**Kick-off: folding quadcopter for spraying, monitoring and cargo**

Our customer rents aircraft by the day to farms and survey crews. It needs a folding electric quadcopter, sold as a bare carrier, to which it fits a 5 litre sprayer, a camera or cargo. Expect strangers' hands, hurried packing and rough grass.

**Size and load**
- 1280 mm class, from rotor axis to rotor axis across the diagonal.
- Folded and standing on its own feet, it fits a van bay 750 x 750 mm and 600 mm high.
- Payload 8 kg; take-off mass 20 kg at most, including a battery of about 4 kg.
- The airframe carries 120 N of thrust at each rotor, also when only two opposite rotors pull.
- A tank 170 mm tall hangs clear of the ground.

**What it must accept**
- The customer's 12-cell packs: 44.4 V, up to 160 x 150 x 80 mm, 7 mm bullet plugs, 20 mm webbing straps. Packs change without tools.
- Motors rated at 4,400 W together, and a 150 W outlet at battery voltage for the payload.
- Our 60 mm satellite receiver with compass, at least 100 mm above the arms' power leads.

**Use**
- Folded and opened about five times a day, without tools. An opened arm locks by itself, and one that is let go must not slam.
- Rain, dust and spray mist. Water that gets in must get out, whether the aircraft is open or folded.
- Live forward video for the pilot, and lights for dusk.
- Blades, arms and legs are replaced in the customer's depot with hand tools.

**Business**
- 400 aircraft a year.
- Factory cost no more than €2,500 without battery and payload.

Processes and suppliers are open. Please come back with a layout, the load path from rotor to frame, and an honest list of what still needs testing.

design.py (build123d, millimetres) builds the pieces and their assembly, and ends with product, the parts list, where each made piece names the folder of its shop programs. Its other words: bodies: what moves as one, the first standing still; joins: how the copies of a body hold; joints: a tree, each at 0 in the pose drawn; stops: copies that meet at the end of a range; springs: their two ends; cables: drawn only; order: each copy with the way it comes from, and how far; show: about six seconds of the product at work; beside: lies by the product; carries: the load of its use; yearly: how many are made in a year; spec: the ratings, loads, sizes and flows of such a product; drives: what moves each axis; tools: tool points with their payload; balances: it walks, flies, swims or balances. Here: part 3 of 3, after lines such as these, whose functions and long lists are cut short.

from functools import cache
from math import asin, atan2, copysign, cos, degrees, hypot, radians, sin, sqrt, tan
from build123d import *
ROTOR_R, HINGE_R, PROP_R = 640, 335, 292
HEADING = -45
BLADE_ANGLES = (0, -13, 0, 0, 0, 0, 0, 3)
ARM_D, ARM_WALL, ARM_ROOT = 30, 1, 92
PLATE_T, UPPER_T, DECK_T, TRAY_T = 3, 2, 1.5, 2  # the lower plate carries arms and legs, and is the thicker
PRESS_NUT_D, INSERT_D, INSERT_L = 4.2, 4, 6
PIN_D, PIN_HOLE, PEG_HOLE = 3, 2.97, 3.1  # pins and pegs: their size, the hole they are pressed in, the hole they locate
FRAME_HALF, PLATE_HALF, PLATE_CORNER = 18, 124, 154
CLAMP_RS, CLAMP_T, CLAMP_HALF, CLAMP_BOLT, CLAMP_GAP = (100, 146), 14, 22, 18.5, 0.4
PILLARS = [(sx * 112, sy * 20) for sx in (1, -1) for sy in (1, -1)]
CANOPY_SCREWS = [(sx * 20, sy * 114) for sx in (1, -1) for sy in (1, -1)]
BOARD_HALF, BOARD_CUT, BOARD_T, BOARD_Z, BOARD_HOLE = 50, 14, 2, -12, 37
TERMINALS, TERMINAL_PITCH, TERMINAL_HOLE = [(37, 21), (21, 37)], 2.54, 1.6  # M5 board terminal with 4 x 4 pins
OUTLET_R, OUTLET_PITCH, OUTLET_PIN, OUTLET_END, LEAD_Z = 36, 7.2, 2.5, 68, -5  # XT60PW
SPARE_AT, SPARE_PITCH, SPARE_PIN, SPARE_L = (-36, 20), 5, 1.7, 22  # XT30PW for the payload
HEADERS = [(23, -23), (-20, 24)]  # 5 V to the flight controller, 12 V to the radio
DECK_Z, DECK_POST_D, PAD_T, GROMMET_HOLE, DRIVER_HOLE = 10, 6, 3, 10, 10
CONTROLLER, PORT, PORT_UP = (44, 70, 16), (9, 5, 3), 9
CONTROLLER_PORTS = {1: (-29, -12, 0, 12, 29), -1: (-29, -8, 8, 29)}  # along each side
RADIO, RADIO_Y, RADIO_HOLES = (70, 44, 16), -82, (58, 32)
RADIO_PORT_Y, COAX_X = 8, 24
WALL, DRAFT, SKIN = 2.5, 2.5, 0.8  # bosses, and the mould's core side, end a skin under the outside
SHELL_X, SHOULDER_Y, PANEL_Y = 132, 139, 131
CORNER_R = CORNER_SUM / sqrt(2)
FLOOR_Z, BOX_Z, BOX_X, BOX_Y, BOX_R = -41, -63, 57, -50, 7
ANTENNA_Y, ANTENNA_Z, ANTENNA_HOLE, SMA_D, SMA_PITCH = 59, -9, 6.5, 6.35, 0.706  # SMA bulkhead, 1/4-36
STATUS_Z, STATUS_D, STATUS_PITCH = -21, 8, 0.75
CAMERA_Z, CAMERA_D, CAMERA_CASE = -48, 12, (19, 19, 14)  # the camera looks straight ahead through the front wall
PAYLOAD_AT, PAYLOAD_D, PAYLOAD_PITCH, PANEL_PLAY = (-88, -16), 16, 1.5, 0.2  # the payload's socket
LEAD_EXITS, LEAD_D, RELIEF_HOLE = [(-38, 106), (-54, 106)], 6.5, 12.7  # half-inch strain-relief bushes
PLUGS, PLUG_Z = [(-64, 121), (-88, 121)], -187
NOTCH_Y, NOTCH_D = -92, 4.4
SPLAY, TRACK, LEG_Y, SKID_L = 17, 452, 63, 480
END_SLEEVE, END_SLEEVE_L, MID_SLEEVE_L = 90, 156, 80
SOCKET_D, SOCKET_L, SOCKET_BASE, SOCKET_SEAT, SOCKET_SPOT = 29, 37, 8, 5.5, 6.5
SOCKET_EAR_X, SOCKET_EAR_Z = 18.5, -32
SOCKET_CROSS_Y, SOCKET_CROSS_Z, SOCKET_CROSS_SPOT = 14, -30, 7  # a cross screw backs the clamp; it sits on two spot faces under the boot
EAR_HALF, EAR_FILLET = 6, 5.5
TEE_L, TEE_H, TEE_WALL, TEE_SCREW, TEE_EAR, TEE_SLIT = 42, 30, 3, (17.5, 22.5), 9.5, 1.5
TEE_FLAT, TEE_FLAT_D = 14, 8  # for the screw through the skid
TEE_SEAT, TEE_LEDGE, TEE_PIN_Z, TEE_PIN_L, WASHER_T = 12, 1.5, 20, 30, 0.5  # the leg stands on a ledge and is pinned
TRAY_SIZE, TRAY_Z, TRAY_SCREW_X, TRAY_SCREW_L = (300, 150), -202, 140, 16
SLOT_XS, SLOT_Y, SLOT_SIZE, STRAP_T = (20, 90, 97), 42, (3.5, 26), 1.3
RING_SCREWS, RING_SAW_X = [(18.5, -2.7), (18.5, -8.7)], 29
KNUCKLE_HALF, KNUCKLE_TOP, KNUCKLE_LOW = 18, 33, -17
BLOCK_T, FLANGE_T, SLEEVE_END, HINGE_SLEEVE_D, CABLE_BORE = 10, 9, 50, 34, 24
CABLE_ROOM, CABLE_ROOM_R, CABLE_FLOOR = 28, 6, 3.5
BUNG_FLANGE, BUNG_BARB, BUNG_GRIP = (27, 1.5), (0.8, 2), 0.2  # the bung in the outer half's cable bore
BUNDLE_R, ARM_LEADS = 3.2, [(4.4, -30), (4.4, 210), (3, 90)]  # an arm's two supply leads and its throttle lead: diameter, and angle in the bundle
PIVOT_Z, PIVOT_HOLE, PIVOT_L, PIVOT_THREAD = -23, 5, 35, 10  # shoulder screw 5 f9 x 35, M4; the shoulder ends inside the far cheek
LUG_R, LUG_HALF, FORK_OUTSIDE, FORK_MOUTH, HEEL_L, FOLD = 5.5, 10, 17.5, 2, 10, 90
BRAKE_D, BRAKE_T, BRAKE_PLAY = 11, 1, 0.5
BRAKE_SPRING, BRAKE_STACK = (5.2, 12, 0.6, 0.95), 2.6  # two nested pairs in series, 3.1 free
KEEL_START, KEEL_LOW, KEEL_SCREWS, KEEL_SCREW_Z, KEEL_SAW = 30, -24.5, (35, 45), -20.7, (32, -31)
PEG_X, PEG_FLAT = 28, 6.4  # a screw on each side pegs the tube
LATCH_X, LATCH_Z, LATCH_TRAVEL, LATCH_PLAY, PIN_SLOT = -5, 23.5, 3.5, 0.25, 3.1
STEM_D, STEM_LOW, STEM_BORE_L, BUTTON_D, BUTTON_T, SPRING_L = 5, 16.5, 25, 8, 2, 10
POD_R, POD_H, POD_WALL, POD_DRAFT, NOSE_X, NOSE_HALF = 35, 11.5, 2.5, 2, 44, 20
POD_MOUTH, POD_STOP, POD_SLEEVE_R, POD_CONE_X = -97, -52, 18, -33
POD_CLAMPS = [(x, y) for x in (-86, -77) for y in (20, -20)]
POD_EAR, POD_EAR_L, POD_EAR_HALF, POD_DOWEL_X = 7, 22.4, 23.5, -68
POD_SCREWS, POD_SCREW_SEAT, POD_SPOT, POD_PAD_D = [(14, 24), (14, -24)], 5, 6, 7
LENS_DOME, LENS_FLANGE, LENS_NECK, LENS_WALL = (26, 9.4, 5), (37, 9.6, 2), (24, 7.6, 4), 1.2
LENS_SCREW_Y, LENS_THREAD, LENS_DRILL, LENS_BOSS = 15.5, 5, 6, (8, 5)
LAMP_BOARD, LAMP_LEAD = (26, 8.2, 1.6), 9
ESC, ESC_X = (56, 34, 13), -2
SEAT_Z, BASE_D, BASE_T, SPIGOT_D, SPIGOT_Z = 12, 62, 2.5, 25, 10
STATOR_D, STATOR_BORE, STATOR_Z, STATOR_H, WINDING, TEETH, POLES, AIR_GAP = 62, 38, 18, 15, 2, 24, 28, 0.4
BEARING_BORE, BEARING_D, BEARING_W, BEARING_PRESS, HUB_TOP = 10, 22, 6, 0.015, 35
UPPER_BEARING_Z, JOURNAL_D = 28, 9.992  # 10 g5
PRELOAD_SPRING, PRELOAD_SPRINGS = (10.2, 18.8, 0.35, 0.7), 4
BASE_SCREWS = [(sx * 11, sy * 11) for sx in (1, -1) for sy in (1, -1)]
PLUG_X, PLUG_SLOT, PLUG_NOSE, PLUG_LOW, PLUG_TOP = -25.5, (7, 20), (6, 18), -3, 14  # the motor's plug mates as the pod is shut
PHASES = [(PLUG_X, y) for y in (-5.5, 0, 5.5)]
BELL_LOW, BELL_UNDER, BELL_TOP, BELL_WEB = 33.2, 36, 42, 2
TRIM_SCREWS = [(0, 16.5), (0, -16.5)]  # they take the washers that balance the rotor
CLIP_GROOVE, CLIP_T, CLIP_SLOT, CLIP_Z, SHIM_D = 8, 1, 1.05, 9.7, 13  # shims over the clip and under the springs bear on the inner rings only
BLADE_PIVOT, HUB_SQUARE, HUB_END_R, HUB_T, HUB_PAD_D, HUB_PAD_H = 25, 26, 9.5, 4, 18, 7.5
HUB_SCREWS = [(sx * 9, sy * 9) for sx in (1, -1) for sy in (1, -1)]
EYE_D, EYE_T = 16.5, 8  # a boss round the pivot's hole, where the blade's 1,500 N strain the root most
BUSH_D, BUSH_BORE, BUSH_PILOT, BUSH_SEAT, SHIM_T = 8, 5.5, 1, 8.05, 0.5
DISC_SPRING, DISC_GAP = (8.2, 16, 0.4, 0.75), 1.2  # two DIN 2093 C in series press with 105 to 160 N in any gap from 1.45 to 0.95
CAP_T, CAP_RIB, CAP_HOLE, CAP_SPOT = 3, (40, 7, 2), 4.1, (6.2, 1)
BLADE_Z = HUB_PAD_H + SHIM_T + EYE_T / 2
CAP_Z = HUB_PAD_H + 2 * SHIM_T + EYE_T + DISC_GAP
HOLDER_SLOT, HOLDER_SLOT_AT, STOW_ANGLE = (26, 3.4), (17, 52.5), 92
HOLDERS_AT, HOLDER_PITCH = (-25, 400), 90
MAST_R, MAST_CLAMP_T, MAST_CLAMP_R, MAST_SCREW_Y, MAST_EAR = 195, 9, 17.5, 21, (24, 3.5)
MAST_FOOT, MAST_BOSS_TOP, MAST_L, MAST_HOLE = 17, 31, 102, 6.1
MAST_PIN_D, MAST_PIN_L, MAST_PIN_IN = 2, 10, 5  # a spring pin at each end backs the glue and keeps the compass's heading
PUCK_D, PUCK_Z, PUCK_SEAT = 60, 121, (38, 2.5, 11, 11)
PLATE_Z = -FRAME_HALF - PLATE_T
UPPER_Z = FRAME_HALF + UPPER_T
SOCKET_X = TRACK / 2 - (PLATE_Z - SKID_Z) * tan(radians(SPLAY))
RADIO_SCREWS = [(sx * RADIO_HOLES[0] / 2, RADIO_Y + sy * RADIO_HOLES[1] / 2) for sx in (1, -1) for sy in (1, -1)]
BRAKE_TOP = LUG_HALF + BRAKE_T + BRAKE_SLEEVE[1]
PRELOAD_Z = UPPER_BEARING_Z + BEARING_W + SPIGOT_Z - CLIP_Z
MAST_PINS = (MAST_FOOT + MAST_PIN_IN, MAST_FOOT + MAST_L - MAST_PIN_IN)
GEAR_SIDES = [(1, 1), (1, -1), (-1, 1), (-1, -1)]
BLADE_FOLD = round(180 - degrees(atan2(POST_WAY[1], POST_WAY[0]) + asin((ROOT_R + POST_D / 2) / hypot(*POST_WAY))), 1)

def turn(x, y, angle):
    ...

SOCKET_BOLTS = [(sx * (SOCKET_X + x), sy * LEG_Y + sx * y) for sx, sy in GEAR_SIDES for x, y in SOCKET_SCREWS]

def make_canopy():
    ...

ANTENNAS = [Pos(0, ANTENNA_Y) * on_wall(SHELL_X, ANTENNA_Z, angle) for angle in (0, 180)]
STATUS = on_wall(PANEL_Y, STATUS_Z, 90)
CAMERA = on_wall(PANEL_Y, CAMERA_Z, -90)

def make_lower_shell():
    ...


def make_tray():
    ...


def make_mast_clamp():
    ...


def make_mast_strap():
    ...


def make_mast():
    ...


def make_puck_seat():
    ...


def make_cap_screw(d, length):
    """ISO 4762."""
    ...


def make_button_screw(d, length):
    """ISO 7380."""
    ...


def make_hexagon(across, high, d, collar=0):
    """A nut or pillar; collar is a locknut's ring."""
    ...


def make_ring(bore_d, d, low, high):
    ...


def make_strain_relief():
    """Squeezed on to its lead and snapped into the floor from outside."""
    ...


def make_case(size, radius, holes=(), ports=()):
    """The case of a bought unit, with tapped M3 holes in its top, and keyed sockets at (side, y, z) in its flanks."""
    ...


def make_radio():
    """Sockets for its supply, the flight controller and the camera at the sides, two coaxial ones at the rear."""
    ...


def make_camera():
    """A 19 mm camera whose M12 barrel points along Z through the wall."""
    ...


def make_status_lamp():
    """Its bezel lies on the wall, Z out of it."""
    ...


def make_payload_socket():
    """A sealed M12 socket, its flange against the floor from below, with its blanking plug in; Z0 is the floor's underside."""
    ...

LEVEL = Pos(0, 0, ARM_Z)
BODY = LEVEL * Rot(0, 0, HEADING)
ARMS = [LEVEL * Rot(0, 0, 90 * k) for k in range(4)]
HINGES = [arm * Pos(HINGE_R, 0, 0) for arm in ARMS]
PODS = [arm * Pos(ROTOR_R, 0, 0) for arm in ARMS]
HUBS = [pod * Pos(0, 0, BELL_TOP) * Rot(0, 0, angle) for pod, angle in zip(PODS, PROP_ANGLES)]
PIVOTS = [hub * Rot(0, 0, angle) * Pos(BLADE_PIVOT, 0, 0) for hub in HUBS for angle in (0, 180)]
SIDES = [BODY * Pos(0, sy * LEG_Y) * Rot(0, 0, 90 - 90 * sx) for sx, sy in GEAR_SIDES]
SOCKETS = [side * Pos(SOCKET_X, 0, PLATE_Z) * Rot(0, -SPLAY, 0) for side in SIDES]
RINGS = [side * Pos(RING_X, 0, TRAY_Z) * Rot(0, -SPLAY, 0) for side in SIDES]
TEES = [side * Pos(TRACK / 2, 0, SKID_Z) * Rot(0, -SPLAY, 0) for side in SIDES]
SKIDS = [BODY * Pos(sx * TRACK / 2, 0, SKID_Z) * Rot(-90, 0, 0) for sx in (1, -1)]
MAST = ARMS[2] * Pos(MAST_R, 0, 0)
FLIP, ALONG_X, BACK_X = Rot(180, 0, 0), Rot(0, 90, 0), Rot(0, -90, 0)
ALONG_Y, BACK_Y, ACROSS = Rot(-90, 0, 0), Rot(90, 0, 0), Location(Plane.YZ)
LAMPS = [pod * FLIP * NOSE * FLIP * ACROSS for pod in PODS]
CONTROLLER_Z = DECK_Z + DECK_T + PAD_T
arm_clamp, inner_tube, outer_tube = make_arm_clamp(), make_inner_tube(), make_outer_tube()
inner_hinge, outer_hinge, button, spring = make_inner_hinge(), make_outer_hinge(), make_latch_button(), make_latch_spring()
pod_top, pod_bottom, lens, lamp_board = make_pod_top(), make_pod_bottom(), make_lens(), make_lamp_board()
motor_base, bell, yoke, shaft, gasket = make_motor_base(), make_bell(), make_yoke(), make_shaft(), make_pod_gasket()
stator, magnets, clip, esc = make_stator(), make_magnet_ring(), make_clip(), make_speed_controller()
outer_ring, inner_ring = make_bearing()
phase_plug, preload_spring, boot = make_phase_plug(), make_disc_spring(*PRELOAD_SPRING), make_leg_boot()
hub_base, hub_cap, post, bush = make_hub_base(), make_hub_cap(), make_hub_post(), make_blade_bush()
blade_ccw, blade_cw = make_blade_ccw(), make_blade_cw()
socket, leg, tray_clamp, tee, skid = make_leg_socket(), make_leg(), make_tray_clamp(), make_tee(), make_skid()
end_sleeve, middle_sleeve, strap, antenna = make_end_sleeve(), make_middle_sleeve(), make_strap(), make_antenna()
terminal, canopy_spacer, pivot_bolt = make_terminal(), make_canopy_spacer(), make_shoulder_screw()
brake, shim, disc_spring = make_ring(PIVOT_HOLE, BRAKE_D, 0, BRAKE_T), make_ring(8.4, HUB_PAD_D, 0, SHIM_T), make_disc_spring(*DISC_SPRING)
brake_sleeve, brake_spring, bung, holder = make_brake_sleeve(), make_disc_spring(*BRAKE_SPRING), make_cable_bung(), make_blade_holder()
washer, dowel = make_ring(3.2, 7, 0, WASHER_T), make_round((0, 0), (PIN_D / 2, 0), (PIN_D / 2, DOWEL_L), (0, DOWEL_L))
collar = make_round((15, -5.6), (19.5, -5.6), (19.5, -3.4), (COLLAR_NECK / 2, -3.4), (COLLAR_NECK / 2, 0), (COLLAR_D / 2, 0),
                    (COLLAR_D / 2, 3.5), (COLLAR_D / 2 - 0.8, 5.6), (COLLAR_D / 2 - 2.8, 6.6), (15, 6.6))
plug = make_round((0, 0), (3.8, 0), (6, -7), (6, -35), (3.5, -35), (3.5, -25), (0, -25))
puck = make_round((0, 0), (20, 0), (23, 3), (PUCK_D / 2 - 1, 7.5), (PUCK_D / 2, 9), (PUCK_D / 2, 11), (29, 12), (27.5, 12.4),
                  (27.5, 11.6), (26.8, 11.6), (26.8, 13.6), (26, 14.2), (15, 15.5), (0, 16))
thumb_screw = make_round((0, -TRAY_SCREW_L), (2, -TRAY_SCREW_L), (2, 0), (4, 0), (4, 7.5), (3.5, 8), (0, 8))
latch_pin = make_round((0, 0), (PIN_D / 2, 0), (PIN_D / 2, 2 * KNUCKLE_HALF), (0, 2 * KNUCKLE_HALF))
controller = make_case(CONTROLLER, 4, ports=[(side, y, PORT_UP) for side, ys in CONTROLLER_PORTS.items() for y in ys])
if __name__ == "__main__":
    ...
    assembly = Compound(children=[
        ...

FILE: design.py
        BODY * Pos(0, 0, DECK_Z + DECK_T) * make_case((CONTROLLER[0] - 4, CONTROLLER[1] - 4, PAD_T), 3),  # Damping pad-1
        BODY * Pos(0, 0, CONTROLLER_Z) * controller,  # Flight controller-1
        BODY * Pos(0, RADIO_Y, PLATE_Z - RADIO[2]) * make_radio(),  # Radio-1
        *[BODY * Pos(x, y, -FRAME_HALF) * make_cap_screw(3, 8) for x, y in RADIO_SCREWS],  # Radio screw
        BODY * make_lower_shell(),  # Lower shell-1
        *[BODY * Pos(x, y, PLATE_Z - WALL) * FLIP * make_cap_screw(3, 10) for x, y in PILLARS],  # Shell screw
        BODY * make_canopy(),  # Canopy-1
        *[BODY * Pos(x, y, UPPER_Z) * FLIP * make_ring(3, INSERT_D, -INSERT_L, 0) for x, y in CANOPY_SCREWS],  # Canopy insert
        *[BODY * Pos(x, y, PLATE_Z - WALL) * FLIP * make_cap_screw(3, 50) for x, y in CANOPY_SCREWS],  # Canopy screw
        *[BODY * place * antenna for place in ANTENNAS],  # Antenna

        *[BODY * place * Pos(-WALL, 0, 0) * BACK_X * make_hexagon(8, 2, SMA_D) for place in ANTENNAS],  # Antenna nut
        BODY * CAMERA * ALONG_X * make_camera(),  # Camera-1
        BODY * CAMERA * ALONG_X * make_ring(CAMERA_D, 14.5, 0, 2),  # Camera bezel-1
        BODY * STATUS * ALONG_X * make_status_lamp(),  # Status lamp-1
        BODY * STATUS * Pos(-WALL, 0, 0) * BACK_X * make_hexagon(10, 2, STATUS_D),  # Status lamp nut-1
        BODY * Pos(*PAYLOAD_AT, FLOOR_Z) * make_payload_socket(),  # Payload socket-1
        BODY * Pos(*PAYLOAD_AT, FLOOR_Z + WALL) * make_hexagon(19, 3, PAYLOAD_D),  # Payload socket nut-1
        *[BODY * Pos(x, y, FLOOR_Z) * make_strain_relief() for x, y in LEAD_EXITS],  # Strain relief
        BODY * Pos(*PLUGS[0], PLUG_Z) * plug,  # Plus plug-1
        BODY * Pos(*PLUGS[1], PLUG_Z) * plug,  # Minus plug-1

        *[place * socket for place in SOCKETS],  # Leg socket
        *[BODY * Pos(x, y, PLATE_Z - SOCKET_SEAT) * FLIP * make_cap_screw(3, 12) for x, y in SOCKET_BOLTS],  # Socket screw
        *[side * Pos(SOCKET_X, 0, FLOOR_Z) * boot for side in SIDES],  # Leg boot
        *[place * Pos(SOCKET_EAR_X, EAR_HALF, SOCKET_EAR_Z) * ALONG_Y * make_cap_screw(3, 12) for place in SOCKETS],  # Leg screw
        *[place * Pos(0, SOCKET_CROSS_Y, SOCKET_CROSS_Z) * ALONG_Y * make_cap_screw(3, 35) for place in SOCKETS],  # Cross screw
        *[place * Pos(0, -SOCKET_CROSS_Y, SOCKET_CROSS_Z) * BACK_Y * make_hexagon(5.5, 2.4, 3, 1.6) for place in SOCKETS],  # Cross nut
        *[place * Pos(0, 0, TEE_SEAT) * Rot(0, 0, 90) * leg for place in TEES],  # Leg
        *[place * tray_clamp for place in RINGS],  # Tray clamp
        *[place * Pos(x, EAR_HALF, z) * ALONG_Y * make_cap_screw(2.5, 12) for place in RINGS for x, z in RING_SCREWS],  # Tray clamp screw
        *[place * tee for place in TEES],  # Tee
        *[place * Pos(0, 0, TEE_PIN_Z) * ALONG_X * make_ring(1.8, PIN_D, -TEE_PIN_L / 2, TEE_PIN_L / 2) for place in TEES],  # Tee pin
        *[place * Pos(0, s * TEE_SCREW[0], TEE_SCREW[1]) * face * Pos(0, 0, TEE_EAR) * washer for face in (ALONG_X, BACK_X) for place in TEES for s in (1, -1)],  # Tee washer
        *[place * Pos(TEE_EAR + WASHER_T, s * TEE_SCREW[0], TEE_SCREW[1]) * ALONG_X * make_cap_screw(3, 25) for place in TEES for s in (1, -1)],  # Tee screw
        *[place * Pos(-TEE_EAR - WASHER_T, s * TEE_SCREW[0], TEE_SCREW[1]) * BACK_X * make_hexagon(5.5, 2.4, 3, 1.6) for place in TEES for s in (1, -1)],  # Tee nut
        *[place * Pos(0, 0, -SKID_L / 2) * Rot(0, 0, 90 - sx * SPLAY) * skid for place, sx in zip(SKIDS, (1, -1))],  # Skid
        *[place * face * Pos(0, 0, TEE_FLAT) * washer for face in (ALONG_X, BACK_X) for place in TEES],  # Skid washer
        *[place * Pos(TEE_FLAT + WASHER_T, 0, 0) * ALONG_X * make_cap_screw(3, 35) for place in TEES],  # Skid screw
        *[place * Pos(-TEE_FLAT - WASHER_T, 0, 0) * BACK_X * make_hexagon(5.5, 2.4, 3, 1.6) for place in TEES],  # Skid nut
        *[place * end * Pos(0, 0, END_SLEEVE) * end_sleeve for place in SKIDS for end in (Pos(), FLIP)],  # End sleeve
        *[place * Pos(0, 0, -MID_SLEEVE_L / 2) * middle_sleeve for place in SKIDS],  # Middle sleeve
        BODY * Pos(0, 0, TRAY_Z) * make_tray(),  # Tray-1
        *[side * Pos(TRAY_SCREW_X, 0, TRAY_Z + TRAY_T) * thumb_screw for side in SIDES],  # Tray screw
        *[BODY * Pos(0, y, TRAY_Z + TRAY_T / 2) * strap for y in (SLOT_Y, -SLOT_Y)],  # Battery strap

        *[hinge * Pos(-BLOCK_T, 0, 0) * BACK_X * Rot(0, 0, 180) * inner_tube for hinge in HINGES],  # Inner tube
        *[arm * Pos(CORNER_R, 0, 0) * ALONG_X * collar for arm in ARMS],  # Arm collar
        *[hinge * inner_hinge for hinge in HINGES],  # Inner hinge
        *[hinge * outer_hinge for hinge in HINGES],  # Outer hinge
        *[hinge * Pos(FLANGE_T, 0, 0) * ALONG_X * outer_tube for hinge in HINGES],  # Outer tube
        *[hinge * Pos(way * x, EAR_HALF, KEEL_SCREW_Z) * ALONG_Y * make_cap_screw(3, 12) for way in (-1, 1) for hinge in HINGES for x in KEEL_SCREWS],  # Hinge screw
        *[hinge * Pos(way * PEG_X, 0, 0) * side * Pos(0, 0, KNUCKLE_HALF) * make_button_screw(3, 4) for way in (-1, 1) for hinge in HINGES for side in (ALONG_Y, BACK_Y)],  # Tube screw
        *[hinge * Pos(FLANGE_T - CABLE_FLOOR, 0, 0) * ACROSS * bung for hinge in HINGES],  # Cable bung
        *[hinge * Pos(0, 0, PIVOT_Z) * side * Pos(0, 0, LUG_HALF) * brake for hinge in HINGES for side in (ALONG_Y, BACK_Y)],  # Pivot washer
        *[hinge * Pos(0, -LUG_HALF - BRAKE_T, PIVOT_Z) * BACK_Y * brake_sleeve for hinge in HINGES],  # Brake sleeve
        *[hinge * Pos(0, -BRAKE_TOP - BRAKE_STACK / 2, PIVOT_Z) * side * Pos(0, 0, nested * BRAKE_SPRING[2]) * brake_spring
          for hinge in HINGES for side, nested in ((BACK_Y, 1), (BACK_Y, 0), (ALONG_Y, 0), (ALONG_Y, 1))],  # Brake spring
        *[hinge * Pos(0, -BRAKE_TOP - BRAKE_STACK, PIVOT_Z) * BACK_Y * pivot_bolt for hinge in HINGES],  # Pivot bolt
        *[hinge * Pos(0, FORK_OUTSIDE, PIVOT_Z) * ALONG_Y * make_hexagon(7, 3.2, 4, 1.8) for hinge in HINGES],  # Pivot nut
        *[hinge * Pos(LATCH_X, 0, 0) * button for hinge in HINGES],  # Latch button
        *[hinge * Pos(LATCH_X, 0, KNUCKLE_TOP) * spring for hinge in HINGES],  # Latch spring
        *[hinge * Pos(LATCH_X, -KNUCKLE_HALF, LATCH_Z) * ALONG_Y * latch_pin for hinge in HINGES],  # Latch pin

        *[pod * pod_top for pod in PODS],  # Pod top
        *[pod * FLIP * pod_bottom for pod in PODS],  # Pod bottom
        *[pod * Pos(0, 0, -CLAMP_GAP) * gasket for pod in PODS],  # Pod gasket
        *[pod * Pos(x, y, POD_EAR) * make_cap_screw(3, 14) for pod in PODS for x, y in POD_CLAMPS],  # Pod clamp screw
        *[pod * Pos(x, y, -POD_SCREW_SEAT) * FLIP * make_cap_screw(3, 10) for pod in PODS for x, y in POD_SCREWS],  # Pod screw
        *[pod * esc for pod in PODS],  # Speed controller
        *[place * lens for place in LAMPS],  # Lens
        *[place * Pos(s * LENS_SCREW_Y, 0, LENS_FLANGE[2]) * make_cap_screw(2, 6) for place in LAMPS for s in (1, -1)],  # Lens screw
        *[place * Pos(0, 0, -LENS_NECK[2] - LAMP_BOARD[2]) * lamp_board for place in LAMPS],  # Lamp board
        *[pod * motor_base for pod in PODS],  # Motor base
        *[pod * Pos(x, y, POD_H - POD_WALL) * FLIP * make_cap_screw(3, 8) for pod in PODS for x, y in BASE_SCREWS],  # Motor screw
        *[pod * phase_plug for pod in PODS],  # Phase plug
        *[pod * stator for pod in PODS],  # Stator
        *[pod * Pos(0, 0, z) * outer_ring for pod in PODS for z in (SPIGOT_Z, UPPER_BEARING_Z)],  # Bearing outer ring
        *[pod * Pos(0, 0, z) * inner_ring for pod in PODS for z in (SPIGOT_Z, UPPER_BEARING_Z)],  # Bearing inner ring
        *[pod * Pos(0, 0, PRELOAD_Z + (n + 0.5) * (BELL_UNDER - PRELOAD_Z) / PRELOAD_SPRINGS) * (Pos() if n % 2 else FLIP) * Pos(0, 0, -PRELOAD_SPRING[3] / 2)
          * preload_spring for pod in PODS for n in range(PRELOAD_SPRINGS)],  # Preload spring
        *[hub * Pos(0, 0, -BELL_TOP) * bell for hub in HUBS],  # Bell
        *[hub * Pos(x, y, 0) * make_button_screw(3, 4) for hub in HUBS for x, y in TRIM_SCREWS],  # Trim screw
        *[pod * yoke for pod in PODS],  # Yoke
        *[pod * magnets for pod in PODS],  # Magnet ring
        *[pod * shaft for pod in PODS],  # Shaft
        *[pod * Pos(0, 0, z) * make_ring(BEARING_BORE + 0.1, SHIM_D, CLIP_Z - SPIGOT_Z, 0) for z in (SPIGOT_Z, PRELOAD_Z) for pod in PODS],  # Shaft shim
        *[pod * Pos(0, 0, CLIP_Z - CLIP_T) * Rot(0, 0, 180) * clip for pod in PODS],  # Shaft clip

        *[hub * hub_base for hub in HUBS],  # Hub base
        *[hub * Pos(x, y, HUB_T) * post for hub in HUBS for x, y in HUB_SCREWS],  # Hub post
        *[hub * Pos(0, 0, CAP_Z) * hub_cap for hub in HUBS],  # Hub cap
        *[hub * Pos(x, y, CAP_Z + CAP_T - CAP_SPOT[1]) * make_button_screw(3, 25) for hub in HUBS for x, y in HUB_SCREWS],  # Hub screw
        *[PIVOTS[n] * Pos(0, 0, BLADE_Z) * Rot(0, 0, BLADE_ANGLES[n]) * blade_ccw for n in (0, 1, 4, 5)],  # Blade CCW
        *[PIVOTS[n] * Pos(0, 0, BLADE_Z) * Rot(0, 0, BLADE_ANGLES[n]) * blade_cw for n in (2, 3, 6, 7)],  # Blade CW
        *[pivot * Pos(0, 0, HUB_PAD_H - BUSH_PILOT) * bush for pivot in PIVOTS],  # Blade bush
        *[pivot * Pos(0, 0, z) * shim for z in (HUB_PAD_H, BLADE_Z + EYE_T / 2) for pivot in PIVOTS],  # Blade washer
        *[pivot * Pos(0, 0, CAP_Z - DISC_GAP / 2) * face * Pos(0, 0, -DISC_SPRING[3]) * disc_spring for face in (Pos(), FLIP) for pivot in PIVOTS],  # Disc spring
        *[pivot * Pos(0, 0, CAP_Z + CAP_T) * make_button_screw(4, 20) for pivot in PIVOTS],  # Blade bolt
        *[Pos(*HOLDERS_AT) * place * holder for place in GridLocations(HOLDER_PITCH, HOLDER_PITCH, 2, 2)],  # Blade holder

        MAST * ACROSS * make_mast_clamp(),  # Mast clamp-1
        MAST * FLIP * ACROSS * make_mast_strap(),  # Mast strap-1
        *[MAST * Pos(0, y, MAST_EAR[1]) * make_cap_screw(2.5, 8) for y in (MAST_SCREW_Y, -MAST_SCREW_Y)],  # Mast screw
        MAST * Pos(0, 0, MAST_FOOT) * make_mast(),  # Mast-1
        MAST * Pos(0, 0, PUCK_Z) * make_puck_seat(),  # Puck seat-1
        *[MAST * Pos(0, 0, z) * ALONG_X * make_ring(1.2, MAST_PIN_D, -MAST_PIN_L / 2, MAST_PIN_L / 2) for z in MAST_PINS],  # Mast pin
        MAST * Pos(0, 0, PUCK_Z) * puck,  # Satellite receiver-1
    ])


# ---------------------------------------------------------------- product

def at(place, x=0, y=0, z=0):
    return [round(v, 3) for v in (place * Pos(x, y, z)).position]


def way(place, x=0, y=0, z=0):
    return [round(v, 5) for v in (place * Pos(x, y, z)).position - place.position]


def copies(name, first, count=1):
    """Names of count copies of a piece, counted from 0."""
    return [f"{name}-{first + n + 1}" for n in range(count)]


def each(k, *names):
    return [f"{name}-{k + 1}" for name in names]


def put(names, place=None, direction=None, travel=0):
    names = [names] if isinstance(names, str) else names
    return {"put": names, "from": way(place, *direction), "travel": travel} if place else {"put": names}


def blade(n):
    return f"Blade {'CW' if n // 2 % 2 else 'CCW'}-{n // 4 * 2 + n % 2 + 1}"


def made(name, material, finish):
    return {"folder": name.lower().replace(" ", "_"), "material": material, "finish": finish}


def thread(male, d, pitch, start, end):
    return {"male": male, "d": d, "pitch": pitch, "from": list(start), "to": list(end)}


def unit(name, finish, material, grams, *threads):
    return {"bought": name, "finish": finish, "material": material, "grams": grams, **({"threads": list(threads)} if threads else {})}


PX, NX, PY, NY, PZ, NZ = (1, 0, 0), (-1, 0, 0), (0, 1, 0), (0, -1, 0), (0, 0, 1), (0, 0, -1)
ALU, STRONG_ALU = "aluminium 6061-T6", "aluminium 7075-T6"
CARBON, BLACK = "#2e2b2d anodised aluminium", "#1d1c1e anodised aluminium"
PAINTED, GLOSS = "#1d1c1e paint", "#171416 plastic"
MADE = {
    **{name: (STRONG_ALU, CARBON) for name in ("Lower plate", "Upper plate", "Tray")},
    **{name: (STRONG_ALU, BLACK) for name in ("Inner hinge", "Outer hinge")},
    **{name: (ALU, CARBON) for name in ("Deck", "Inner tube", "Outer tube", "Leg", "Skid")},
    **{name: (ALU, BLACK) for name in ("Arm clamp", "Leg socket", "Tray clamp", "Motor base", "Bell", "Hub base", "Hub cap", "Mast clamp", "Mast strap",
                                       "Puck seat")},
    "Canopy": ("ASA", GLOSS), "Lower shell": ("ASA", GLOSS), "Tee": ("PA6-GF30", "#1d1c1e plastic"),
    # these are glass-filled
    "Blade CCW": ("PA6-GF30", "#2b2a2c plastic"), "Blade CW": ("PA6-GF30", "#2b2a2c plastic"),
    **{name: ("foam", "#2a2728 plastic") for name in ("End sleeve", "Middle sleeve", "Blade holder")},
    "Lug guard": ("ASA", "black plastic"), "Mast": ("stainless steel 316", "#2e2b2d paint"),  # not magnetic, under the compass
    "Pod top": ("aluminium A380", PAINTED), "Pod bottom": ("aluminium A380", PAINTED), "Lens": ("PC", "clear"),
    "Yoke": ("free-cutting steel 11SMnPb30", PAINTED), "Shaft": ("stainless steel 420", "stainless steel"),
    "Latch button": ("stainless steel 303", "stainless steel"), "Latch spring": ("stainless steel 304", "stainless steel"),
    **{name: ("rubber EPDM", "black rubber") for name in ("Leg boot", "Pod gasket", "Cable bung")},
    "Hub post": (ALU, "aluminium"), "Canopy spacer": (ALU, "aluminium"),
    "Blade bush": ("stainless steel 303", "stainless steel"), "Brake sleeve": ("stainless steel 303", "stainless steel"),
    "Power board": ("FR4", "green plastic"), "Lamp board": ("FR4", "white plastic"),
}
STANDARD = {
    "Press nut": "CLINCH M3",  # the hardened stainless kind, for hard sheet
    "Clamp bolt": "ISO4762 M3x16", "Plate screw": "ISO4762 M3x8", "Tube dowel": "ISO2338 3x6", "Pillar screw": "ISO4762 M3x8",
    "Deck screw": "ISO4762 M3x35", "Radio screw": "ISO4762 M3x8", "Shell screw": "ISO4762 M3x10", "Canopy insert": "INSERT M3x6",
    "Canopy screw": "ISO4762 M3x50", "Socket screw": "ISO4762 M3x12", "Leg screw": "ISO4762 M3x12", "Cross screw": "ISO4762 M3x35", "Cross nut": "ISO10511 M3", "Tray clamp screw": "ISO4762 M2.5x12",
    "Tee screw": "ISO4762 M3x25", "Tee nut": "ISO10511 M3", "Hinge screw": "ISO4762 M3x12", "Tube screw": "ISO7380 M3x4",
    "Skid screw": "ISO4762 M3x35", "Skid washer": "ISO7089 M3", "Skid nut": "ISO10511 M3",
    "Tee washer": "ISO7089 M3", "Pivot nut": "ISO10511 M4", "Lens screw": "ISO4762 M2x6", "Trim screw": "ISO7380 M3x4",
    "Pod clamp screw": "ISO4762 M3x14", "Pod screw": "ISO4762 M3x10", "Motor screw": "ISO4762 M3x8", "Bearing outer ring": "BEARING 6900",
    "Bearing inner ring": "BEARING 6900", "Shaft clip": "DIN6799 8", "Hub screw": "ISO7380 M3x25",
    "Blade bolt": "ISO7380 M4x20", "Mast screw": "ISO4762 M2.5x8",
}
MOTOR = "frameless outrunner motor 6215, 24 slots, 28 magnets, 180 rpm/V, 44.4 V 1100 W"
UNITS = {
    "Frame pillar": unit("hexagon pillar M3 x 36", "red paint", "aluminium", 2, thread(False, 3, 0.5, (0, 0, 0), (0, 0, 2 * FRAME_HALF))),
    "Deck spacer": unit("spacer 3.2 x 6 x 20", "aluminium", "aluminium", 1.1),
    "Board spacer": unit("spacer 3.2 x 6 x 6", "aluminium", "aluminium", 0.3),
    "Tee pin": unit("spring pin ISO 8752 3 x 30", "blackened steel", "spring steel", 1),
    "Mast pin": unit("spring pin ISO 8752 2 x 10, A2", "stainless steel", "stainless steel 304", 0.15),
    "Pivot washer": unit("phenolic friction washer 5 x 11 x 1", "#3a2c22 plastic", "phenolic laminate", 0.11),
    "Brake spring": {**unit("disc spring 12 x 5.2 x 0.6, 0.95 free", "stainless steel", "stainless spring steel 301", 0.43), "flexible": True},
    "Pivot bolt": unit("hardened shoulder screw 5 x 35, M4 x 10", "stainless steel", "stainless steel 420", 8,
                       thread(True, 4, 0.7, (0, 0, -PIVOT_L), (0, 0, -PIVOT_L - PIVOT_THREAD))),
    "Latch pin": unit("hardened dowel pin DIN 6325, 3 m6 x 36, set with PTFE grease", "stainless steel", "stainless steel 420", 2),
    "Blade washer": unit("nylon shim washer 8.4 x 18 x 0.5", "black plastic", "PA6", 0.11),
    "Disc spring": {**unit("disc spring DIN 2093 C 16 x 8.2 x 0.4", "stainless steel", "stainless spring steel 301", 0.45), "flexible": True},
    "Preload spring": {**unit("ball-bearing disc spring 18.8 x 10.2 x 0.35, 0.7 free", "stainless steel", "stainless spring steel 301", 0.54), "flexible": True},
    "Shaft shim": unit("shim ring 10 x 13 x 0.3", "stainless steel", "stainless steel 304", 0.1),
    "Phase plug": unit("keyed three-pole motor plug with a sealing lip, 3.5 mm bullets, 60 A", "black plastic", "PA6", 4),
    # socket and plug are drawn as one, and so are terminal, screw and lug
    "Arm outlet": unit("XT60PW keyed socket with plug, 30 A, 60 A peak", "yellow plastic", "PA6", 9),
    "Payload outlet": unit("XT30PW keyed socket with plug, 15 A", "yellow plastic", "PA6", 3),
    "Battery terminal": unit("M5 board terminal, 16 pins, with screw and crimp lug, 160 A", "brass", "brass", 10),
    "Damping pad": unit("self-adhesive damping foam pad 40 x 66 x 3", "dark grey plastic", "foam", 2),
    "Flight controller": unit("flight controller with gyroscopes, accelerometers and barometer, 5 V 2.5 W", "dark grey paint", "aluminium", 65),
    "Radio": unit("radio receiver and video transmitter, 12 V 6 W", "dark grey paint", "aluminium", 90,
                  *[thread(False, 3, 0.5, (x, y - RADIO_Y, RADIO[2]), (x, y - RADIO_Y, RADIO[2] - 8)) for x, y in RADIO_SCREWS]),
    "Antenna": unit("2.4 GHz elbow antenna on an SMA bulkhead stud", "black plastic", "TPE", 16, thread(True, SMA_D, SMA_PITCH, (0, 0, 0), (-9, 0, 0))),
    "Antenna nut": unit("SMA bulkhead nut", "brass", "brass", 0.5, thread(False, SMA_D, SMA_PITCH, (0, 0, 0), (0, 0, 2))),
    "Camera": unit("sealed 1080p camera, 19 mm, 120 degree lens in an M12 barrel, 12 V 1 W", "black plastic", "PC", 10, thread(True, CAMERA_D, 0.5, (0, 0, -WALL), (0, 0, 2))),
    "Camera bezel": unit("lens lock ring M12 x 0.5", BLACK, "aluminium", 0.3, thread(False, CAMERA_D, 0.5, (0, 0, 0), (0, 0, 2))),
    "Status lamp": unit("sealed three-colour panel lamp M8, 5 V 0.3 W", "black plastic", "PC", 2, thread(True, STATUS_D, STATUS_PITCH, (0, 0, 0), (0, 0, -13))),
    "Status lamp nut": unit("panel nut M8 x 0.75", "brass", "brass", 0.6, thread(False, STATUS_D, STATUS_PITCH, (0, 0, 0), (0, 0, 2))),
    "Payload socket": unit("sealed keyed M12 panel socket with blanking plug, 2 power and 2 signal poles, 63 V 12 A", "black plastic", "PA6", 8,
                           thread(True, PAYLOAD_D, PAYLOAD_PITCH, (0, 0, 0), (0, 0, 14))),
    "Payload socket nut": unit("panel nut M16 x 1.5", "black plastic", "PA6", 0.5, thread(False, PAYLOAD_D, PAYLOAD_PITCH, (0, 0, 0), (0, 0, 3))),
    "Strain relief": unit("snap-in strain-relief bush for a 6.5 lead in a 12.7 hole", "black plastic", "PA6", 1.2),
    "Deck grommet": unit("grommet 6.8 x 10 for 1.5 sheet", "black rubber", "rubber EPDM", 0.4),
    "Arm collar": unit("grommet 30 x 35", "black rubber", "rubber EPDM", 7),
    "Plus plug": unit("AS150 anti-spark battery plug, 150 A", "red plastic", "PA6", 12),
    "Minus plug": unit("AS150 battery plug, 150 A", "black plastic", "PA6", 12),
    "Tray screw": unit("knurled thumb screw M4 x 16 with a locking patch", "stainless steel", "stainless steel 304", 4.5, thread(True, 4, 0.7, (0, 0, 0), (0, 0, -TRAY_SCREW_L))),
    "Battery strap": {**unit("hook-and-loop battery strap 20 x 600 with buckle", "black plastic", "fabric", 14), "flexible": True},
    "Speed controller": unit("potted field-oriented speed controller, 12S 44.4 V, 80 A peak", "dark grey plastic", "aluminium", 60),
    "Stator": unit(MOTOR, "copper", "electrical steel", 205),
    "Magnet ring": unit(MOTOR, "nickel", "neodymium", 42),
    "Satellite receiver": unit("satellite receiver with compass, 60 mm, 5 V 0.5 W", "black plastic", "ASA", 35),
}

SOLDERED = [*copies("Arm outlet", 0, 4), "Payload outlet-1", *copies("Battery terminal", 0, 2)]
bodies, joints, stops, springs, drives = {"frame": []}, [], [], [], []
# The screws of frame, hubs, blades, motors, pods, hinges and landing gear are set with medium thread locker, which is listed as no join
joins = [
    *[[nut, "Lower plate-1", "press"] for nut in copies("Press nut", 0, 20)],
    *[[insert, "Canopy-1", "press"] for insert in copies("Canopy insert", 0, 4)],  # knurled, and melted in
    *[[part, "Power board-1", "solder"] for part in SOLDERED],
    *[[part, "Lower shell-1", "snap"] for part in copies("Strain relief", 0, 2) + copies("Leg boot", 0, 4)],
    *[[strap, "Tray-1", "tie"] for strap in copies("Battery strap", 0, 2)],  # threaded through its slots and closed on itself
    ["Deck grommet-1", "Deck-1", "snap"], ["Damping pad-1", "Deck-1", "glue"], ["Flight controller-1", "Damping pad-1", "glue"],
    ["Mast clamp-1", "Inner tube-3", "clamp"], ["Mast-1", "Mast clamp-1", "glue"], ["Mast-1", "Puck seat-1", "glue"],
    ["Mast pin-1", "Mast clamp-1", "press"], ["Mast pin-2", "Puck seat-1", "press"],
    ["Satellite receiver-1", "Puck seat-1", "glue"],  # by adhesive tape
    *[[sleeve, f"Skid-{s + 1}", "press"] for s in range(2) for sleeve in copies("End sleeve", 2 * s, 2) + copies("Middle sleeve", s)],
]
for k, (hinge, pod) in enumerate(zip(HINGES, PODS)):
    arm, rotor, latch = f"arm {k + 1}", f"rotor {k + 1}", f"latch {k + 1}"
    bodies[latch] = each(k, "Latch button", "Latch pin")
    bodies[arm] = [*each(k, "Outer hinge", "Outer tube", "Pivot bolt", "Pivot nut", "Pod top", "Pod bottom", "Speed controller", "Lens", "Lamp board", "Motor base", "Stator"),
                   *each(k, "Pod gasket", "Phase plug", "Brake sleeve", "Cable bung"), f"Tube dowel-{k + 5}", *copies("Brake spring", 4 * k, 4),
                   *copies("Hinge screw", 8 + 2 * k, 2), *copies("Tube screw", 8 + 2 * k, 2), *copies("Pod clamp screw", 4 * k, 4),
                   *copies("Pod screw", 2 * k, 2), *copies("Motor screw", 4 * k, 4), *copies("Bearing outer ring", 2 * k, 2), *copies("Lens screw", 2 * k, 2)]
    bodies[rotor] = [*each(k, "Bell", "Yoke", "Magnet ring", "Shaft", "Shaft shim", "Shaft clip", "Hub base", "Hub cap"), *copies("Bearing inner ring", 2 * k, 2),
                     f"Shaft shim-{k + 5}", *copies("Preload spring", PRELOAD_SPRINGS * k, PRELOAD_SPRINGS),
                     *copies("Hub post", 4 * k, 4), *copies("Hub screw", 4 * k, 4), *copies("Blade bolt", 2 * k, 2), *copies("Trim screw", 2 * k, 2),
                     *copies("Blade bush", 2 * k, 2), *copies("Blade washer", 2 * k, 2), *copies("Blade washer", 8 + 2 * k, 2),
                     *copies("Disc spring", 2 * k, 2), *copies("Disc spring", 8 + 2 * k, 2)]
    joints += [
        {"name": latch, "type": "slide", "on": "frame", "moves": latch, "at": at(hinge, LATCH_X, 0, KNUCKLE_TOP), "axis": NZ, "range": [0, LATCH_TRAVEL]},
        # the latch holds the arm raised; the pivot's sprung washers brake its fall and keep it folded
        {"name": f"fold {k + 1}", "type": "hinge", "on": "frame", "moves": arm, "at": at(hinge, 0, 0, PIVOT_Z), "axis": way(hinge, *PY),
         "range": [0, FOLD], "after": {latch: LATCH_TRAVEL}, "holds_by": each(k, "Latch pin", "Outer hinge")},
        {"name": rotor, "type": "hinge", "on": arm, "moves": rotor, "at": at(pod, 0, 0, BELL_TOP), "axis": NZ if k % 2 else PZ},
    ]
    stops += [{"joint": latch, "at": end, "between": each(k, "Latch pin", "Inner hinge")} for end in (0, LATCH_TRAVEL)]
    stops += [{"joint": f"fold {k + 1}", "at": end, "between": each(k, "Outer hinge", "Inner hinge")} for end in (0, FOLD)]
    springs += [{"copy": f"Latch spring-{k + 1}", "from": ["frame", at(hinge, LATCH_X, 0, KNUCKLE_TOP)], "to": [latch, at(hinge, LATCH_X, 0, KNUCKLE_TOP + SPRING_L)]}]
    # 180 rpm/V gives 0.053 N m an ampere: 25 A rated, which hovers 20 kg at 4,100 rpm; 57 A peak, and 53 A at 6,000 rpm
    drives += [{"joint": rotor, "by": each(k, "Stator", "Magnet ring"), "rated": 1.3, "peak": 3, "speed": 36000, "brake": False}]
    joins += [each(k, a, b) + [how] for a, b, how in (
        ("Inner hinge", "Inner tube", "clamp"), ("Outer hinge", "Outer tube", "clamp"), ("Pod top", "Outer tube", "clamp"),
        ("Latch pin", "Latch button", "press"), ("Speed controller", "Pod bottom", "glue"), ("Lens", "Pod bottom", "glue"), ("Lamp board", "Lens", "glue"),
        ("Stator", "Motor base", "glue"), ("Shaft", "Bell", "press"), ("Yoke", "Bell", "press"), ("Magnet ring", "Yoke", "glue"),
        ("Phase plug", "Motor base", "glue"), ("Pod gasket", "Pod bottom", "glue"), ("Cable bung", "Outer hinge", "snap"), ("Tee pin", "Tee", "press"),
        ("Leg socket", "Leg", "clamp"), ("Tray clamp", "Leg", "clamp"), ("Tee", "Leg", "clamp"))]
    joins += [[f"Tee-{k + 1}", f"Skid-{k // 2 + 1}", "clamp"]]
    joins += [[clamp, f"Inner tube-{k + 1}", "clamp"] for clamp in copies("Arm clamp", 8 + 2 * k, 2)]
    joins += [[f"Tube dowel-{k + 1}", f"Arm clamp-{2 * k + 1}", "press"], [f"Tube dowel-{k + 5}", f"Pod bottom-{k + 1}", "press"]]
    joins += [[brake, f"Inner hinge-{k + 1}", "glue"] for brake in copies("Pivot washer", 2 * k, 2)]
    joins += [[ring, f"Motor base-{k + 1}", "press"] for ring in copies("Bearing outer ring", 2 * k, 2)]
    for n in (2 * k, 2 * k + 1):
        name = f"blade {k + 1}{'ab'[n % 2]}"
        bodies[name] = [blade(n)]
        joints += [{"name": name, "type": "hinge", "on": rotor, "moves": name, "at": at(PIVOTS[n], 0, 0, BLADE_Z), "axis": PZ,
                    "range": [-BLADE_FOLD - BLADE_ANGLES[n], BLADE_FOLD - BLADE_ANGLES[n]], "holds_by": [f"Blade washer-{n + 9}", blade(n)]}]
        stops += [{"joint": name, "at": sign * BLADE_FOLD - BLADE_ANGLES[n], "between": [blade(n), f"Hub post-{4 * k + post + 1}"]}
                  for sign, post in zip((1, -1), (3, 2) if n % 2 else (0, 1))]

def arm_steps(k):
    """Motor, pod, tubes and hinge of one arm, built aside, then laid on its dowel and clamped."""
    arm, n = ARMS[k], k + 1
    bearing = lambda i: each(2 * k + i, "Bearing outer ring", "Bearing inner ring")
    pegs = lambda first: [put(f"Tube screw-{first + i + 1}", arm, side, 10) for i, side in enumerate((PY, NY))]
    return [
        {"group": f"bell {n}", "steps": [put(f"Bell-{n}"), put(f"Shaft-{n}", arm, PZ, 40), put(f"Yoke-{n}", arm, NZ, 30), put(f"Magnet ring-{n}", arm, NZ, 30),
                                         put(copies("Trim screw", 2 * k, 2), arm, PZ, 10),
                                         *[put(spring, arm, NZ, 35) for spring in copies("Preload spring", PRELOAD_SPRINGS * k, PRELOAD_SPRINGS)[::-1]],
                                         put(f"Shaft shim-{n + 4}", arm, NZ, 35)]},
        {"group": f"pod top {n}", "steps": [
            put(f"Motor base-{n}"), put(bearing(0), arm, NZ, 10), put(bearing(1), arm, PZ, 10), put(f"Phase plug-{n}", arm, NZ, 10),
            put(f"Stator-{n}", arm, PZ, 25),
            put(f"@bell {n}", arm, PZ, 35), put(f"Shaft shim-{n}", arm, NZ, 10), put(f"Shaft clip-{n}", arm, PX, 45), put(f"Pod top-{n}", arm, NZ, 25),
            put(copies("Motor screw", 4 * k, 4), arm, NZ, 25)]},
        {"group": f"lamp {n}", "steps": [put(f"Lens-{n}"), put(f"Lamp board-{n}", LAMPS[k], NZ, 10)]},
        {"group": f"pod bottom {n}", "steps": [
            put(f"Pod bottom-{n}"), put(f"Tube dowel-{n + 4}", arm, NZ, 10), put(f"Speed controller-{n}", arm, PZ, 15), put(f"@lamp {n}", LAMPS[k], PY, 15),
            put(copies("Lens screw", 2 * k, 2), LAMPS[k], PZ, 10), put(f"Pod gasket-{n}", arm, PZ, 10)]},
        {"group": f"outer arm {n}", "steps": [
            put(f"Outer hinge-{n}"), put(f"Outer tube-{n}", arm, PX, 45), put(copies("Hinge screw", 8 + 2 * k, 2), arm, PY, 25), *pegs(8 + 2 * k),
            put(f"@pod bottom {n}", arm, NZ, 25), put(f"@pod top {n}", arm, PZ, 25),
            put(copies("Pod screw", 2 * k, 2), arm, NZ, 25), put(copies("Pod clamp screw", 4 * k, 4), arm, PZ, 25), put(f"Cable bung-{n}", arm, NX, 20)]},
        {"group": f"pivot {n}", "steps": [put(f"Pivot bolt-{n}"), *[put(spring, arm, PY, 50) for spring in copies("Brake spring", 4 * k, 4)],
                                          put(f"Brake sleeve-{n}", arm, PY, 50)]},
        {"group": f"arm {n}", "steps": [
            put(f"Inner hinge-{n}"), put(f"Inner tube-{n}", arm, NX, 45), put(copies("Hinge screw", 2 * k, 2), arm, PY, 25), *pegs(2 * k),
            put(f"Arm collar-{n}", arm, NX, 80), put(f"Pivot washer-{2 * k + 1}", arm, PY, 15), put(f"Pivot washer-{2 * k + 2}", arm, NY, 15),
            put(f"@outer arm {n}", arm, PX, 20), put(f"@pivot {n}", arm, NY, 50), put(f"Pivot nut-{n}", arm, PY, 10),
            put(f"Latch spring-{n}", arm, PZ, 10), put(f"Latch button-{n}", arm, PZ, 30), put(f"Latch pin-{n}", arm, PY, 40)]},
        put(f"@arm {n}", arm, PZ, 50), put(copies("Arm clamp", 8 + 2 * k, 2), arm, PZ, 20), put(copies("Clamp bolt", 4 * k, 4), arm, PZ, 25),
    ]


def gear_steps(s):
    """The two legs and the skid of one side, pinned together before they go into their sockets."""
    first, place = 2 * s, SOCKETS[2 * s]
    pair = lambda name: copies(name, first, 2)
    return [
        put(pair("Leg socket"), BODY, NZ, 40), put(copies("Socket screw", 8 * s, 8), BODY, NZ, 30), put(pair("Leg boot"), place, NZ, 25),
        {"group": f"gear {s + 1}", "steps": [
            put(f"Skid-{s + 1}"), put(f"Middle sleeve-{s + 1}", BODY, PY, 290), put(f"Tee-{first + 1}", BODY, PY, 210), put(f"Tee-{first + 2}", BODY, NY, 210),
            put(f"End sleeve-{first + 1}", BODY, PY, 160), put(f"End sleeve-{first + 2}", BODY, NY, 160),
            put(pair("Leg"), place, PZ, 25), put(pair("Tee pin"), place, PX, 35),
            put(pair("Skid washer"), place, PX, 15), put(pair("Skid screw"), place, PX, 40),
            put(copies("Skid washer", 4 + first, 2), place, NX, 15), put(pair("Skid nut"), place, NX, 15),
            put(copies("Tee washer", 4 * s, 4), place, PX, 15), put(copies("Tee screw", 4 * s, 4), place, PX, 25),
            put(copies("Tee washer", 8 + 4 * s, 4), place, NX, 15), put(copies("Tee nut", 4 * s, 4), place, NX, 15),
            put(pair("Tray clamp"), place, PZ, 200), put(copies("Tray clamp screw", 4 * s, 4), place, PY, 20)]},
        put(f"@gear {s + 1}", place, NZ, 40), put(pair("Leg screw"), place, PY, 20),
        put(pair("Cross screw"), place, PY, 40), put(pair("Cross nut"), place, NY, 15),
    ]


def propeller_steps(k):
    n, pair = k + 1, (2 * k, 2 * k + 1)
    return [
        put(f"Hub base-{n}", BODY, PZ, 10), put(copies("Hub post", 4 * k, 4), BODY, PZ, 15), put(copies("Blade bush", 2 * k, 2), BODY, PZ, 15),
        put(copies("Blade washer", 2 * k, 2), BODY, PZ, 15), put([blade(i) for i in pair], BODY, PZ, 25),
        put(copies("Blade washer", 8 + 2 * k, 2), BODY, PZ, 10), put(copies("Disc spring", 2 * k, 2), BODY, PZ, 10), put(copies("Disc spring", 8 + 2 * k, 2), BODY, PZ, 10),
        put(f"Hub cap-{n}", BODY, PZ, 10), put(copies("Hub screw", 4 * k, 4), BODY, PZ, 30), put(copies("Blade bolt", 2 * k, 2), BODY, PZ, 25),
    ]


order = [
    put("Lower plate-1"), put(copies("Press nut", 0, 4), BODY, NZ, 5), put(copies("Press nut", 4, 16), BODY, PZ, 5),
    *[step for n in range(8) for step in (put(f"Arm clamp-{n + 1}", BODY, PZ, 10), put(copies("Plate screw", 2 * n, 2), BODY, NZ, 12))],
    put(copies("Tube dowel", 0, 4), BODY, NZ, 10),
    put("Radio-1", BODY, NZ, 10), put(copies("Radio screw", 0, 4), BODY, PZ, 12), put(copies("Board spacer", 0, 4), BODY, PZ, 10),
    {"group": "board", "steps": [put("Power board-1"), put(SOLDERED, BODY, PZ, 15)]},
    put("@board", BODY, PZ, 15), put(copies("Deck spacer", 0, 4), BODY, PZ, 20), put("Lug guard-1", BODY, PZ, 25),
    put("Deck-1", BODY, PZ, 20), put(copies("Deck screw", 0, 4), BODY, PZ, 40), put("Deck grommet-1", BODY, PZ, 8),
    *[step for k in range(4) for step in arm_steps(k)],
    put("Damping pad-1", BODY, PZ, 15), put("Flight controller-1", BODY, PZ, 15), put(copies("Canopy spacer", 0, 4), BODY, PZ, 40),
    {"group": "upper plate", "steps": [put("Upper plate-1"), put(copies("Frame pillar", 0, 4), BODY, NZ, 10), put(copies("Pillar screw", 0, 4), BODY, PZ, 15)]},
    put("@upper plate", BODY, PZ, 50), put(copies("Plate screw", 16, 16), BODY, PZ, 12),
    {"group": "lower shell", "steps": [
        put("Lower shell-1"), put("Camera-1", BODY * CAMERA, NX, 8), put("Camera bezel-1", BODY * CAMERA, PX, 6),
        put("Status lamp-1", BODY * STATUS, PX, 15), put("Status lamp nut-1", BODY * STATUS, NX, 12),
        put("Payload socket-1", BODY, NZ, 16), put("Payload socket nut-1", BODY, PZ, 14)]},
    # the battery leads hang from their terminals; their plugs pass the floor's holes, and the bushes follow from outside
    put("@lower shell", BODY, NZ, 55), put(copies("Shell screw", 0, 4), BODY, NZ, 30), put(copies("Strain relief", 0, 2), BODY, NZ, 12),
    *[step for i, place in enumerate(ANTENNAS) for step in (put(f"Antenna-{i + 1}", BODY * place, PX, 12), put(f"Antenna nut-{i + 1}", BODY * place, NX, 8))],
    *gear_steps(0), *gear_steps(1),
    put("Tray-1", BODY, NY, 200),
    *[{"put": [f"Tray screw-{k + 1}"], "path": [[0, 0, TRAY_SCREW_L + 4], way(BODY, 0, 120 * sy, 0)]} for k, (sx, sy) in enumerate(GEAR_SIDES)],
    {"put": copies("Battery strap", 0, 2), "in_place": "threaded"},
    put(["Plus plug-1", "Minus plug-1"], BODY, NZ, 20),
    put("Mast strap-1", BODY, NZ, 20), put("Mast clamp-1", BODY, PZ, 20), put(copies("Mast screw", 0, 2), BODY, PZ, 15),
    {"group": "mast", "steps": [put("Mast-1"), put("Puck seat-1", BODY, PZ, 12), put("Mast pin-2", MAST, PX, 30)]},
    put("@mast", BODY, PZ, 18), put("Mast pin-1", MAST, PX, 15), put("Satellite receiver-1", BODY, PZ, 10),
    {"group": "canopy", "steps": [put("Canopy-1"), put(copies("Canopy insert", 0, 4), BODY, NZ, 25)]},
    {"put": ["@canopy"], "path": [[0, 0, 35], [150, 0, 0], [0, 0, 120]]}, put(copies("Canopy screw", 0, 4), BODY, NZ, 70),
    *[step for k in range(4) for step in propeller_steps(k)],
    put(copies("Blade holder", 0, 4), LEVEL, PZ, 20),
]


def cable(d, colour, *points):
    """Points are (body, place, position, direction)."""
    return {"d": d, "finish": colour + " rubber", "through": [[body, at(place, *p), way(place, *Vector(v).normalized())] for body, place, p, v in points]}


def in_body(*points):
    return [("frame", BODY, p, v) for p, v in points]


def twisted(body, arm, start, end, angle):
    """One of an arm's three leads, laid in loose turns."""
    points, steps = [], 4 * LAY_TURNS
    for n in range(steps + 1):
        y, z = turn(LAY_R, 0, angle + 90 * n)
        swing = radians(90) if 0 < n < steps else 0
        points += [(body, arm, (start + (end - start) * n / steps, y, z), ((end - start) / steps, -z * swing, y * swing))]
    return points


def along_arm(k, angle, y, z):
    """Through the inner tube, the hinge's braided sleeve and the bung into the speed controller; the turns give 70 mm of slack, of which the fold takes 40."""
    arm, body, bundle = ARMS[k], f"arm {k + 1}", turn(BUNDLE_R, 0, angle)
    return [*twisted("frame", arm, ARM_ROOT + 6, HINGE_R - LAY_GAP, angle), ("frame", HINGES[k], (-BRAID_L, *bundle), PX),
            (body, HINGES[k], (BUNG_FACE, *bundle), PX), (body, HINGES[k], (SLEEVE_END, *bundle), PX), (body, PODS[k], (POD_MOUTH, *bundle), PX),
            (body, PODS[k], (ESC_X - ESC[0] / 2, y, z), PX)]


# Supply rails and leads
# 44.4 V (12 cells, 50.4 V full), 60 A in hover at 20 kg, 100 A rated: battery plugs, two 8 AWG leads, terminals and planes of the power board,
#   four XT60 outlets, a 12 AWG pair down each arm to its 80 A speed controller, a three-pole plug to each stator. The flight controller
#   reads the board's shunt and holds the sum to the plugs' 150 A, which still lifts 1.9 times 20 kg.
# 44.4 V behind a 5 A fuse: XT30 outlet and a two-core lead to the payload socket, for a pump or a gimbal of up to 150 W.
# 5 V, 1 A (0.7 A used): a 100 V regulator behind its own fuse, six-core lead (with the battery's voltage and current) to the flight controller,
#   and from there to the satellite receiver and, by four cores, the status lamp. Each speed controller feeds its lamp with 5 V, 60 mA.
# 12 V, 1 A (0.6 A used): a second such regulator and fuse, four-core lead to the radio, and from there to the camera.
# Signals: from the flight controller a throttle lead down each arm, and leads to the radio and the payload socket; two coaxial leads to the antennas.
# The main rail has no fuse, as usual on such aircraft: the speed controllers limit their current; the cells' protection belongs to the user's pack.
# The motors have no brakes or encoders. Radio disarm, loss of the throttle signal or pulling a battery plug stops them.
PORT_X, PORT_Z = CONTROLLER[0] / 2 - PORT[2], CONTROLLER_Z + PORT_UP
DIP_X, DIP_Z = 54, PORT_Z - 3  # the controller's side leads turn down here, to pass between the edges of deck and hatch
RADIO_X, RADIO_Z = RADIO[0] / 2 - PORT[2], PLATE_Z - RADIO[2] / 2
LAY_R, LAY_TURNS, LAY_GAP = 9, 3, 78
BRAID_D, BRAID_L = 11, 55  # the braided sleeve, taped to the leads at both ends, is stiff enough to push them back into the inner tube
BUNG_FACE = FLANGE_T - CABLE_FLOOR - BUNG_FLANGE[1]
cables = []
for k, (arm, pod) in enumerate(zip(ARMS, PODS)):
    sx, sy = (1 if v > 0 else -1 for v in turn(1, 0, 45 + 90 * k))
    *supply, (signal_d, signal_angle) = ARM_LEADS
    for y, (d, angle) in zip((OUTLET_PITCH / 2, -OUTLET_PITCH / 2), supply):
        cables += [cable(d, "black", ("frame", arm, (OUTLET_END, y, LEAD_Z), PX), *along_arm(k, angle, y, LEAD_Z))]
    cables += [cable(signal_d, "black", *in_body(((sx * PORT_X, sy * CONTROLLER_PORTS[sx][-1], PORT_Z), (sx, 0, 0))), ("frame", arm, (62, 0, 17), (1, 0, -0.55)), *along_arm(k, signal_angle, 0, 1.5))]
    cables += [cable(BRAID_D, "black", ("frame", HINGES[k], (-BRAID_L, 0, 0), PX), (f"arm {k + 1}", HINGES[k], (BUNG_FACE, 0, 0), PX))]
    cables += [cable(3, "black", (f"arm {k + 1}", pod, (x, y, PLUG_TOP), PZ), (f"arm {k + 1}", pod, (x, y, STATOR_Z - WINDING), PZ)) for x, y in PHASES]
    cables += [cable(1.2, colour, (f"arm {k + 1}", pod, (ESC_X + ESC[0] / 2, y, -4), PX), (f"arm {k + 1}", LAMPS[k], (y, 0, -LENS_NECK[2] - LAMP_BOARD[2]), PZ))
               for colour, y in (("red", LAMP_LEAD), ("black", -LAMP_LEAD))]
for colour, terminal_at, (x, y), (plug_x, plug_y) in zip(("red", "black"), TERMINALS, LEAD_EXITS, PLUGS):
    start_x, start_y = turn(*terminal_at, -HEADING)
    cables += [cable(LEAD_D, colour, *in_body(((start_x, start_y + 19, 0), PY), ((x + 14, y - 17, 1), (-0.8, 0.6, 0)), ((x, y, -24), NZ), ((x, y, FLOOR_Z - 3), NZ),
                                           (((x + 3 * plug_x) / 4, (y + plug_y) / 2, -105), (-0.22, 0.1, -1)), ((plug_x, plug_y, PLUG_Z), NZ)))]
logic_header, radio_header = ((*turn(x, y, -HEADING), BOARD_Z + BOARD_T) for x, y in HEADERS)
payload_x, payload_y, payload_z = *PAYLOAD_AT, FLOOR_Z + 14


def to_radio(sx):
    """Down through a side window of the lower plate, and forward into the radio's flank."""
    return [((sx * 73, -16, -18), NZ), ((sx * 66, -48, -31), (-sx * 0.3, -1, 0)), ((sx * 48, -71, -30), (-sx, -0.5, 0.1)), ((sx * RADIO_X, RADIO_Y + RADIO_PORT_Y, RADIO_Z), (-sx, 0, 0))]


cables += [
    cable(3.5, "black", *in_body((logic_header, PZ), ((logic_header[0], 0, PORT_Z - 11), PZ), ((PORT_X, 0, PORT_Z), NX))),
    cable(3, "black", *in_body((radio_header, PZ), ((-44, -5, 3), (-1, -0.5, 0)), ((-62, -12, 0), (-1, -0.3, -0.5)), *to_radio(-1))),
    cable(3, "black", *in_body(((PORT_X, -12, PORT_Z), PX), ((DIP_X, -13, DIP_Z), (1, 0, -0.5)), ((70, -14, -2), (0.4, 0, -1)), *to_radio(1))),
    cable(2.5, "black", ("frame", BODY * CAMERA, (-WALL - CAMERA_CASE[2], 0, 0), NX), *in_body(((-14, -96, -48), (-1, 0.4, 0)), ((-36, -90, -48), NX), ((-46, -90, -38), PZ), ((-RADIO_X, RADIO_Y - RADIO_PORT_Y, RADIO_Z), PX))),
    cable(3, "black", *in_body(((PORT_X, 12, PORT_Z), PX), ((DIP_X, 13, DIP_Z), (1, 0, -0.5)), ((70, 14, -2), (0.4, 0, -1)), ((73, 16, -18), NZ), ((60, 50, -32), (-0.6, 1, 0)),
                               ((6, 96, -28), (-0.5, 1, 0.2))), ("frame", BODY * STATUS, (-13, 0, 0), (1, 0, 0.3))),
    cable(4, "black", ("frame", LEVEL, (SPARE_AT[0] - SPARE_L, SPARE_AT[1], BOARD_Z + BOARD_T + 2.6), NX),
          *in_body(((-74, -30, -5), (-1, 0.3, 0)), ((payload_x, payload_y - 3, payload_z), NZ))),
    cable(2.5, "black", *in_body(((-PORT_X, 8, PORT_Z), NX), ((-DIP_X, 8, DIP_Z), (-1, 0, -0.5)), ((-80, -6, -2), (-0.6, -0.4, -1)), ((payload_x, payload_y + 3, payload_z), NZ))),
    *[cable(2, "black", *in_body(((sx * COAX_X, RADIO_Y + RADIO[1] / 2 - PORT[2], RADIO_Z), PY), ((sx * 34, -40, -28), (sx, 1, 0)), ((sx * 74, 2, -28), (sx * 0.5, 1, 0)),
                                 ((sx * 86, 22, -14), (sx * 0.2, 1, 0.8)), ((sx * (SHELL_X - 9.4), ANTENNA_Y, ANTENNA_Z + 0.4), (sx, 0, 0)))) for sx in (1, -1)],
    cable(3, "black", ("frame", MAST, (-22, 0, PUCK_Z + 2), (-0.5, 0, -1)), ("frame", MAST, (-27, 0, 85), NZ), ("frame", MAST, (-14, -8, 40), (0, -0.5, -1)),
          *in_body(((-SHELL_X - 1, NOTCH_Y, 0), PX), ((-SHELL_X + 5, NOTCH_Y + 1, 0), (1, 0.6, 0)), ((-112, -68, 4), (0.3, 1, 0)), ((-70, -14, 11), (1, 0.3, 0.5)),
                   ((-PORT_X, -8, PORT_Z), PX))),
]

ALL = range(1, 5)
STOW = {f"blade {n // 2 + 1}{'ab'[n % 2]}": (-STOW_ANGLE if n % 2 else STOW_ANGLE) - parked for n, parked in enumerate(BLADE_ANGLES)}

product = {
    "name": "Folding quadcopter for spraying and monitoring",
    "yearly": 400,
    "pieces": {**{name: made(name, *how) for name, how in MADE.items()}, **UNITS,
               **{name: {"bought": size, **({"finish": "blackened steel" if name in ("Blade bolt", "Lens screw", "Pivot nut") else "stainless steel"} if size.startswith("ISO") else {})} for name, size in STANDARD.items()}},
    "bodies": bodies,
    "joins": joins,
    "joints": joints,
    "stops": stops,
    "springs": springs,
    "drives": drives,
    "tools": [{"on": "Tray-1", "at": at(BODY, 0, 0, TRAY_Z + TRAY_T), "payload_kg": 8}],
    "balances": True,
    "beside": copies("Blade holder", 0, 4),
    "cables": cables,
    "order": order,
    "carries": [{"on": ["Tray-1"], "newtons": 120}],  # battery and payload
    "show": [
        {"move": {f"rotor {n}": 1800 for n in ALL}, "seconds": 2, "steady": True},
        {"move": {**STOW, **{f"latch {n}": LATCH_TRAVEL for n in ALL}}, "seconds": 0.6},
        {"move": {f"fold {n}": FOLD for n in ALL}, "seconds": 1},
        {"move": {f"fold {n}": 0 for n in ALL}, "seconds": 1},
        {"move": {**dict.fromkeys(STOW, 0), **{f"latch {n}": 0 for n in ALL}}, "seconds": 0.6},
        {"move": {f"rotor {n}": 3600 for n in ALL}, "seconds": 1.3, "steady": True},
    ],
    "spec": {
        "grams": 7900,  # empty, without battery: an estimate from the masses of its pieces, with 0.3 kg of leads
        "volts": 44.4, "watts": 4400,
        "loads": [{"on": f"Pod top-{n}", "newtons": 120, "way": PZ, "at": at(PODS[n - 1], 0, 0, SEAT_Z)} for n in (1, 3)],  # the pods' rated thrust
    },
}
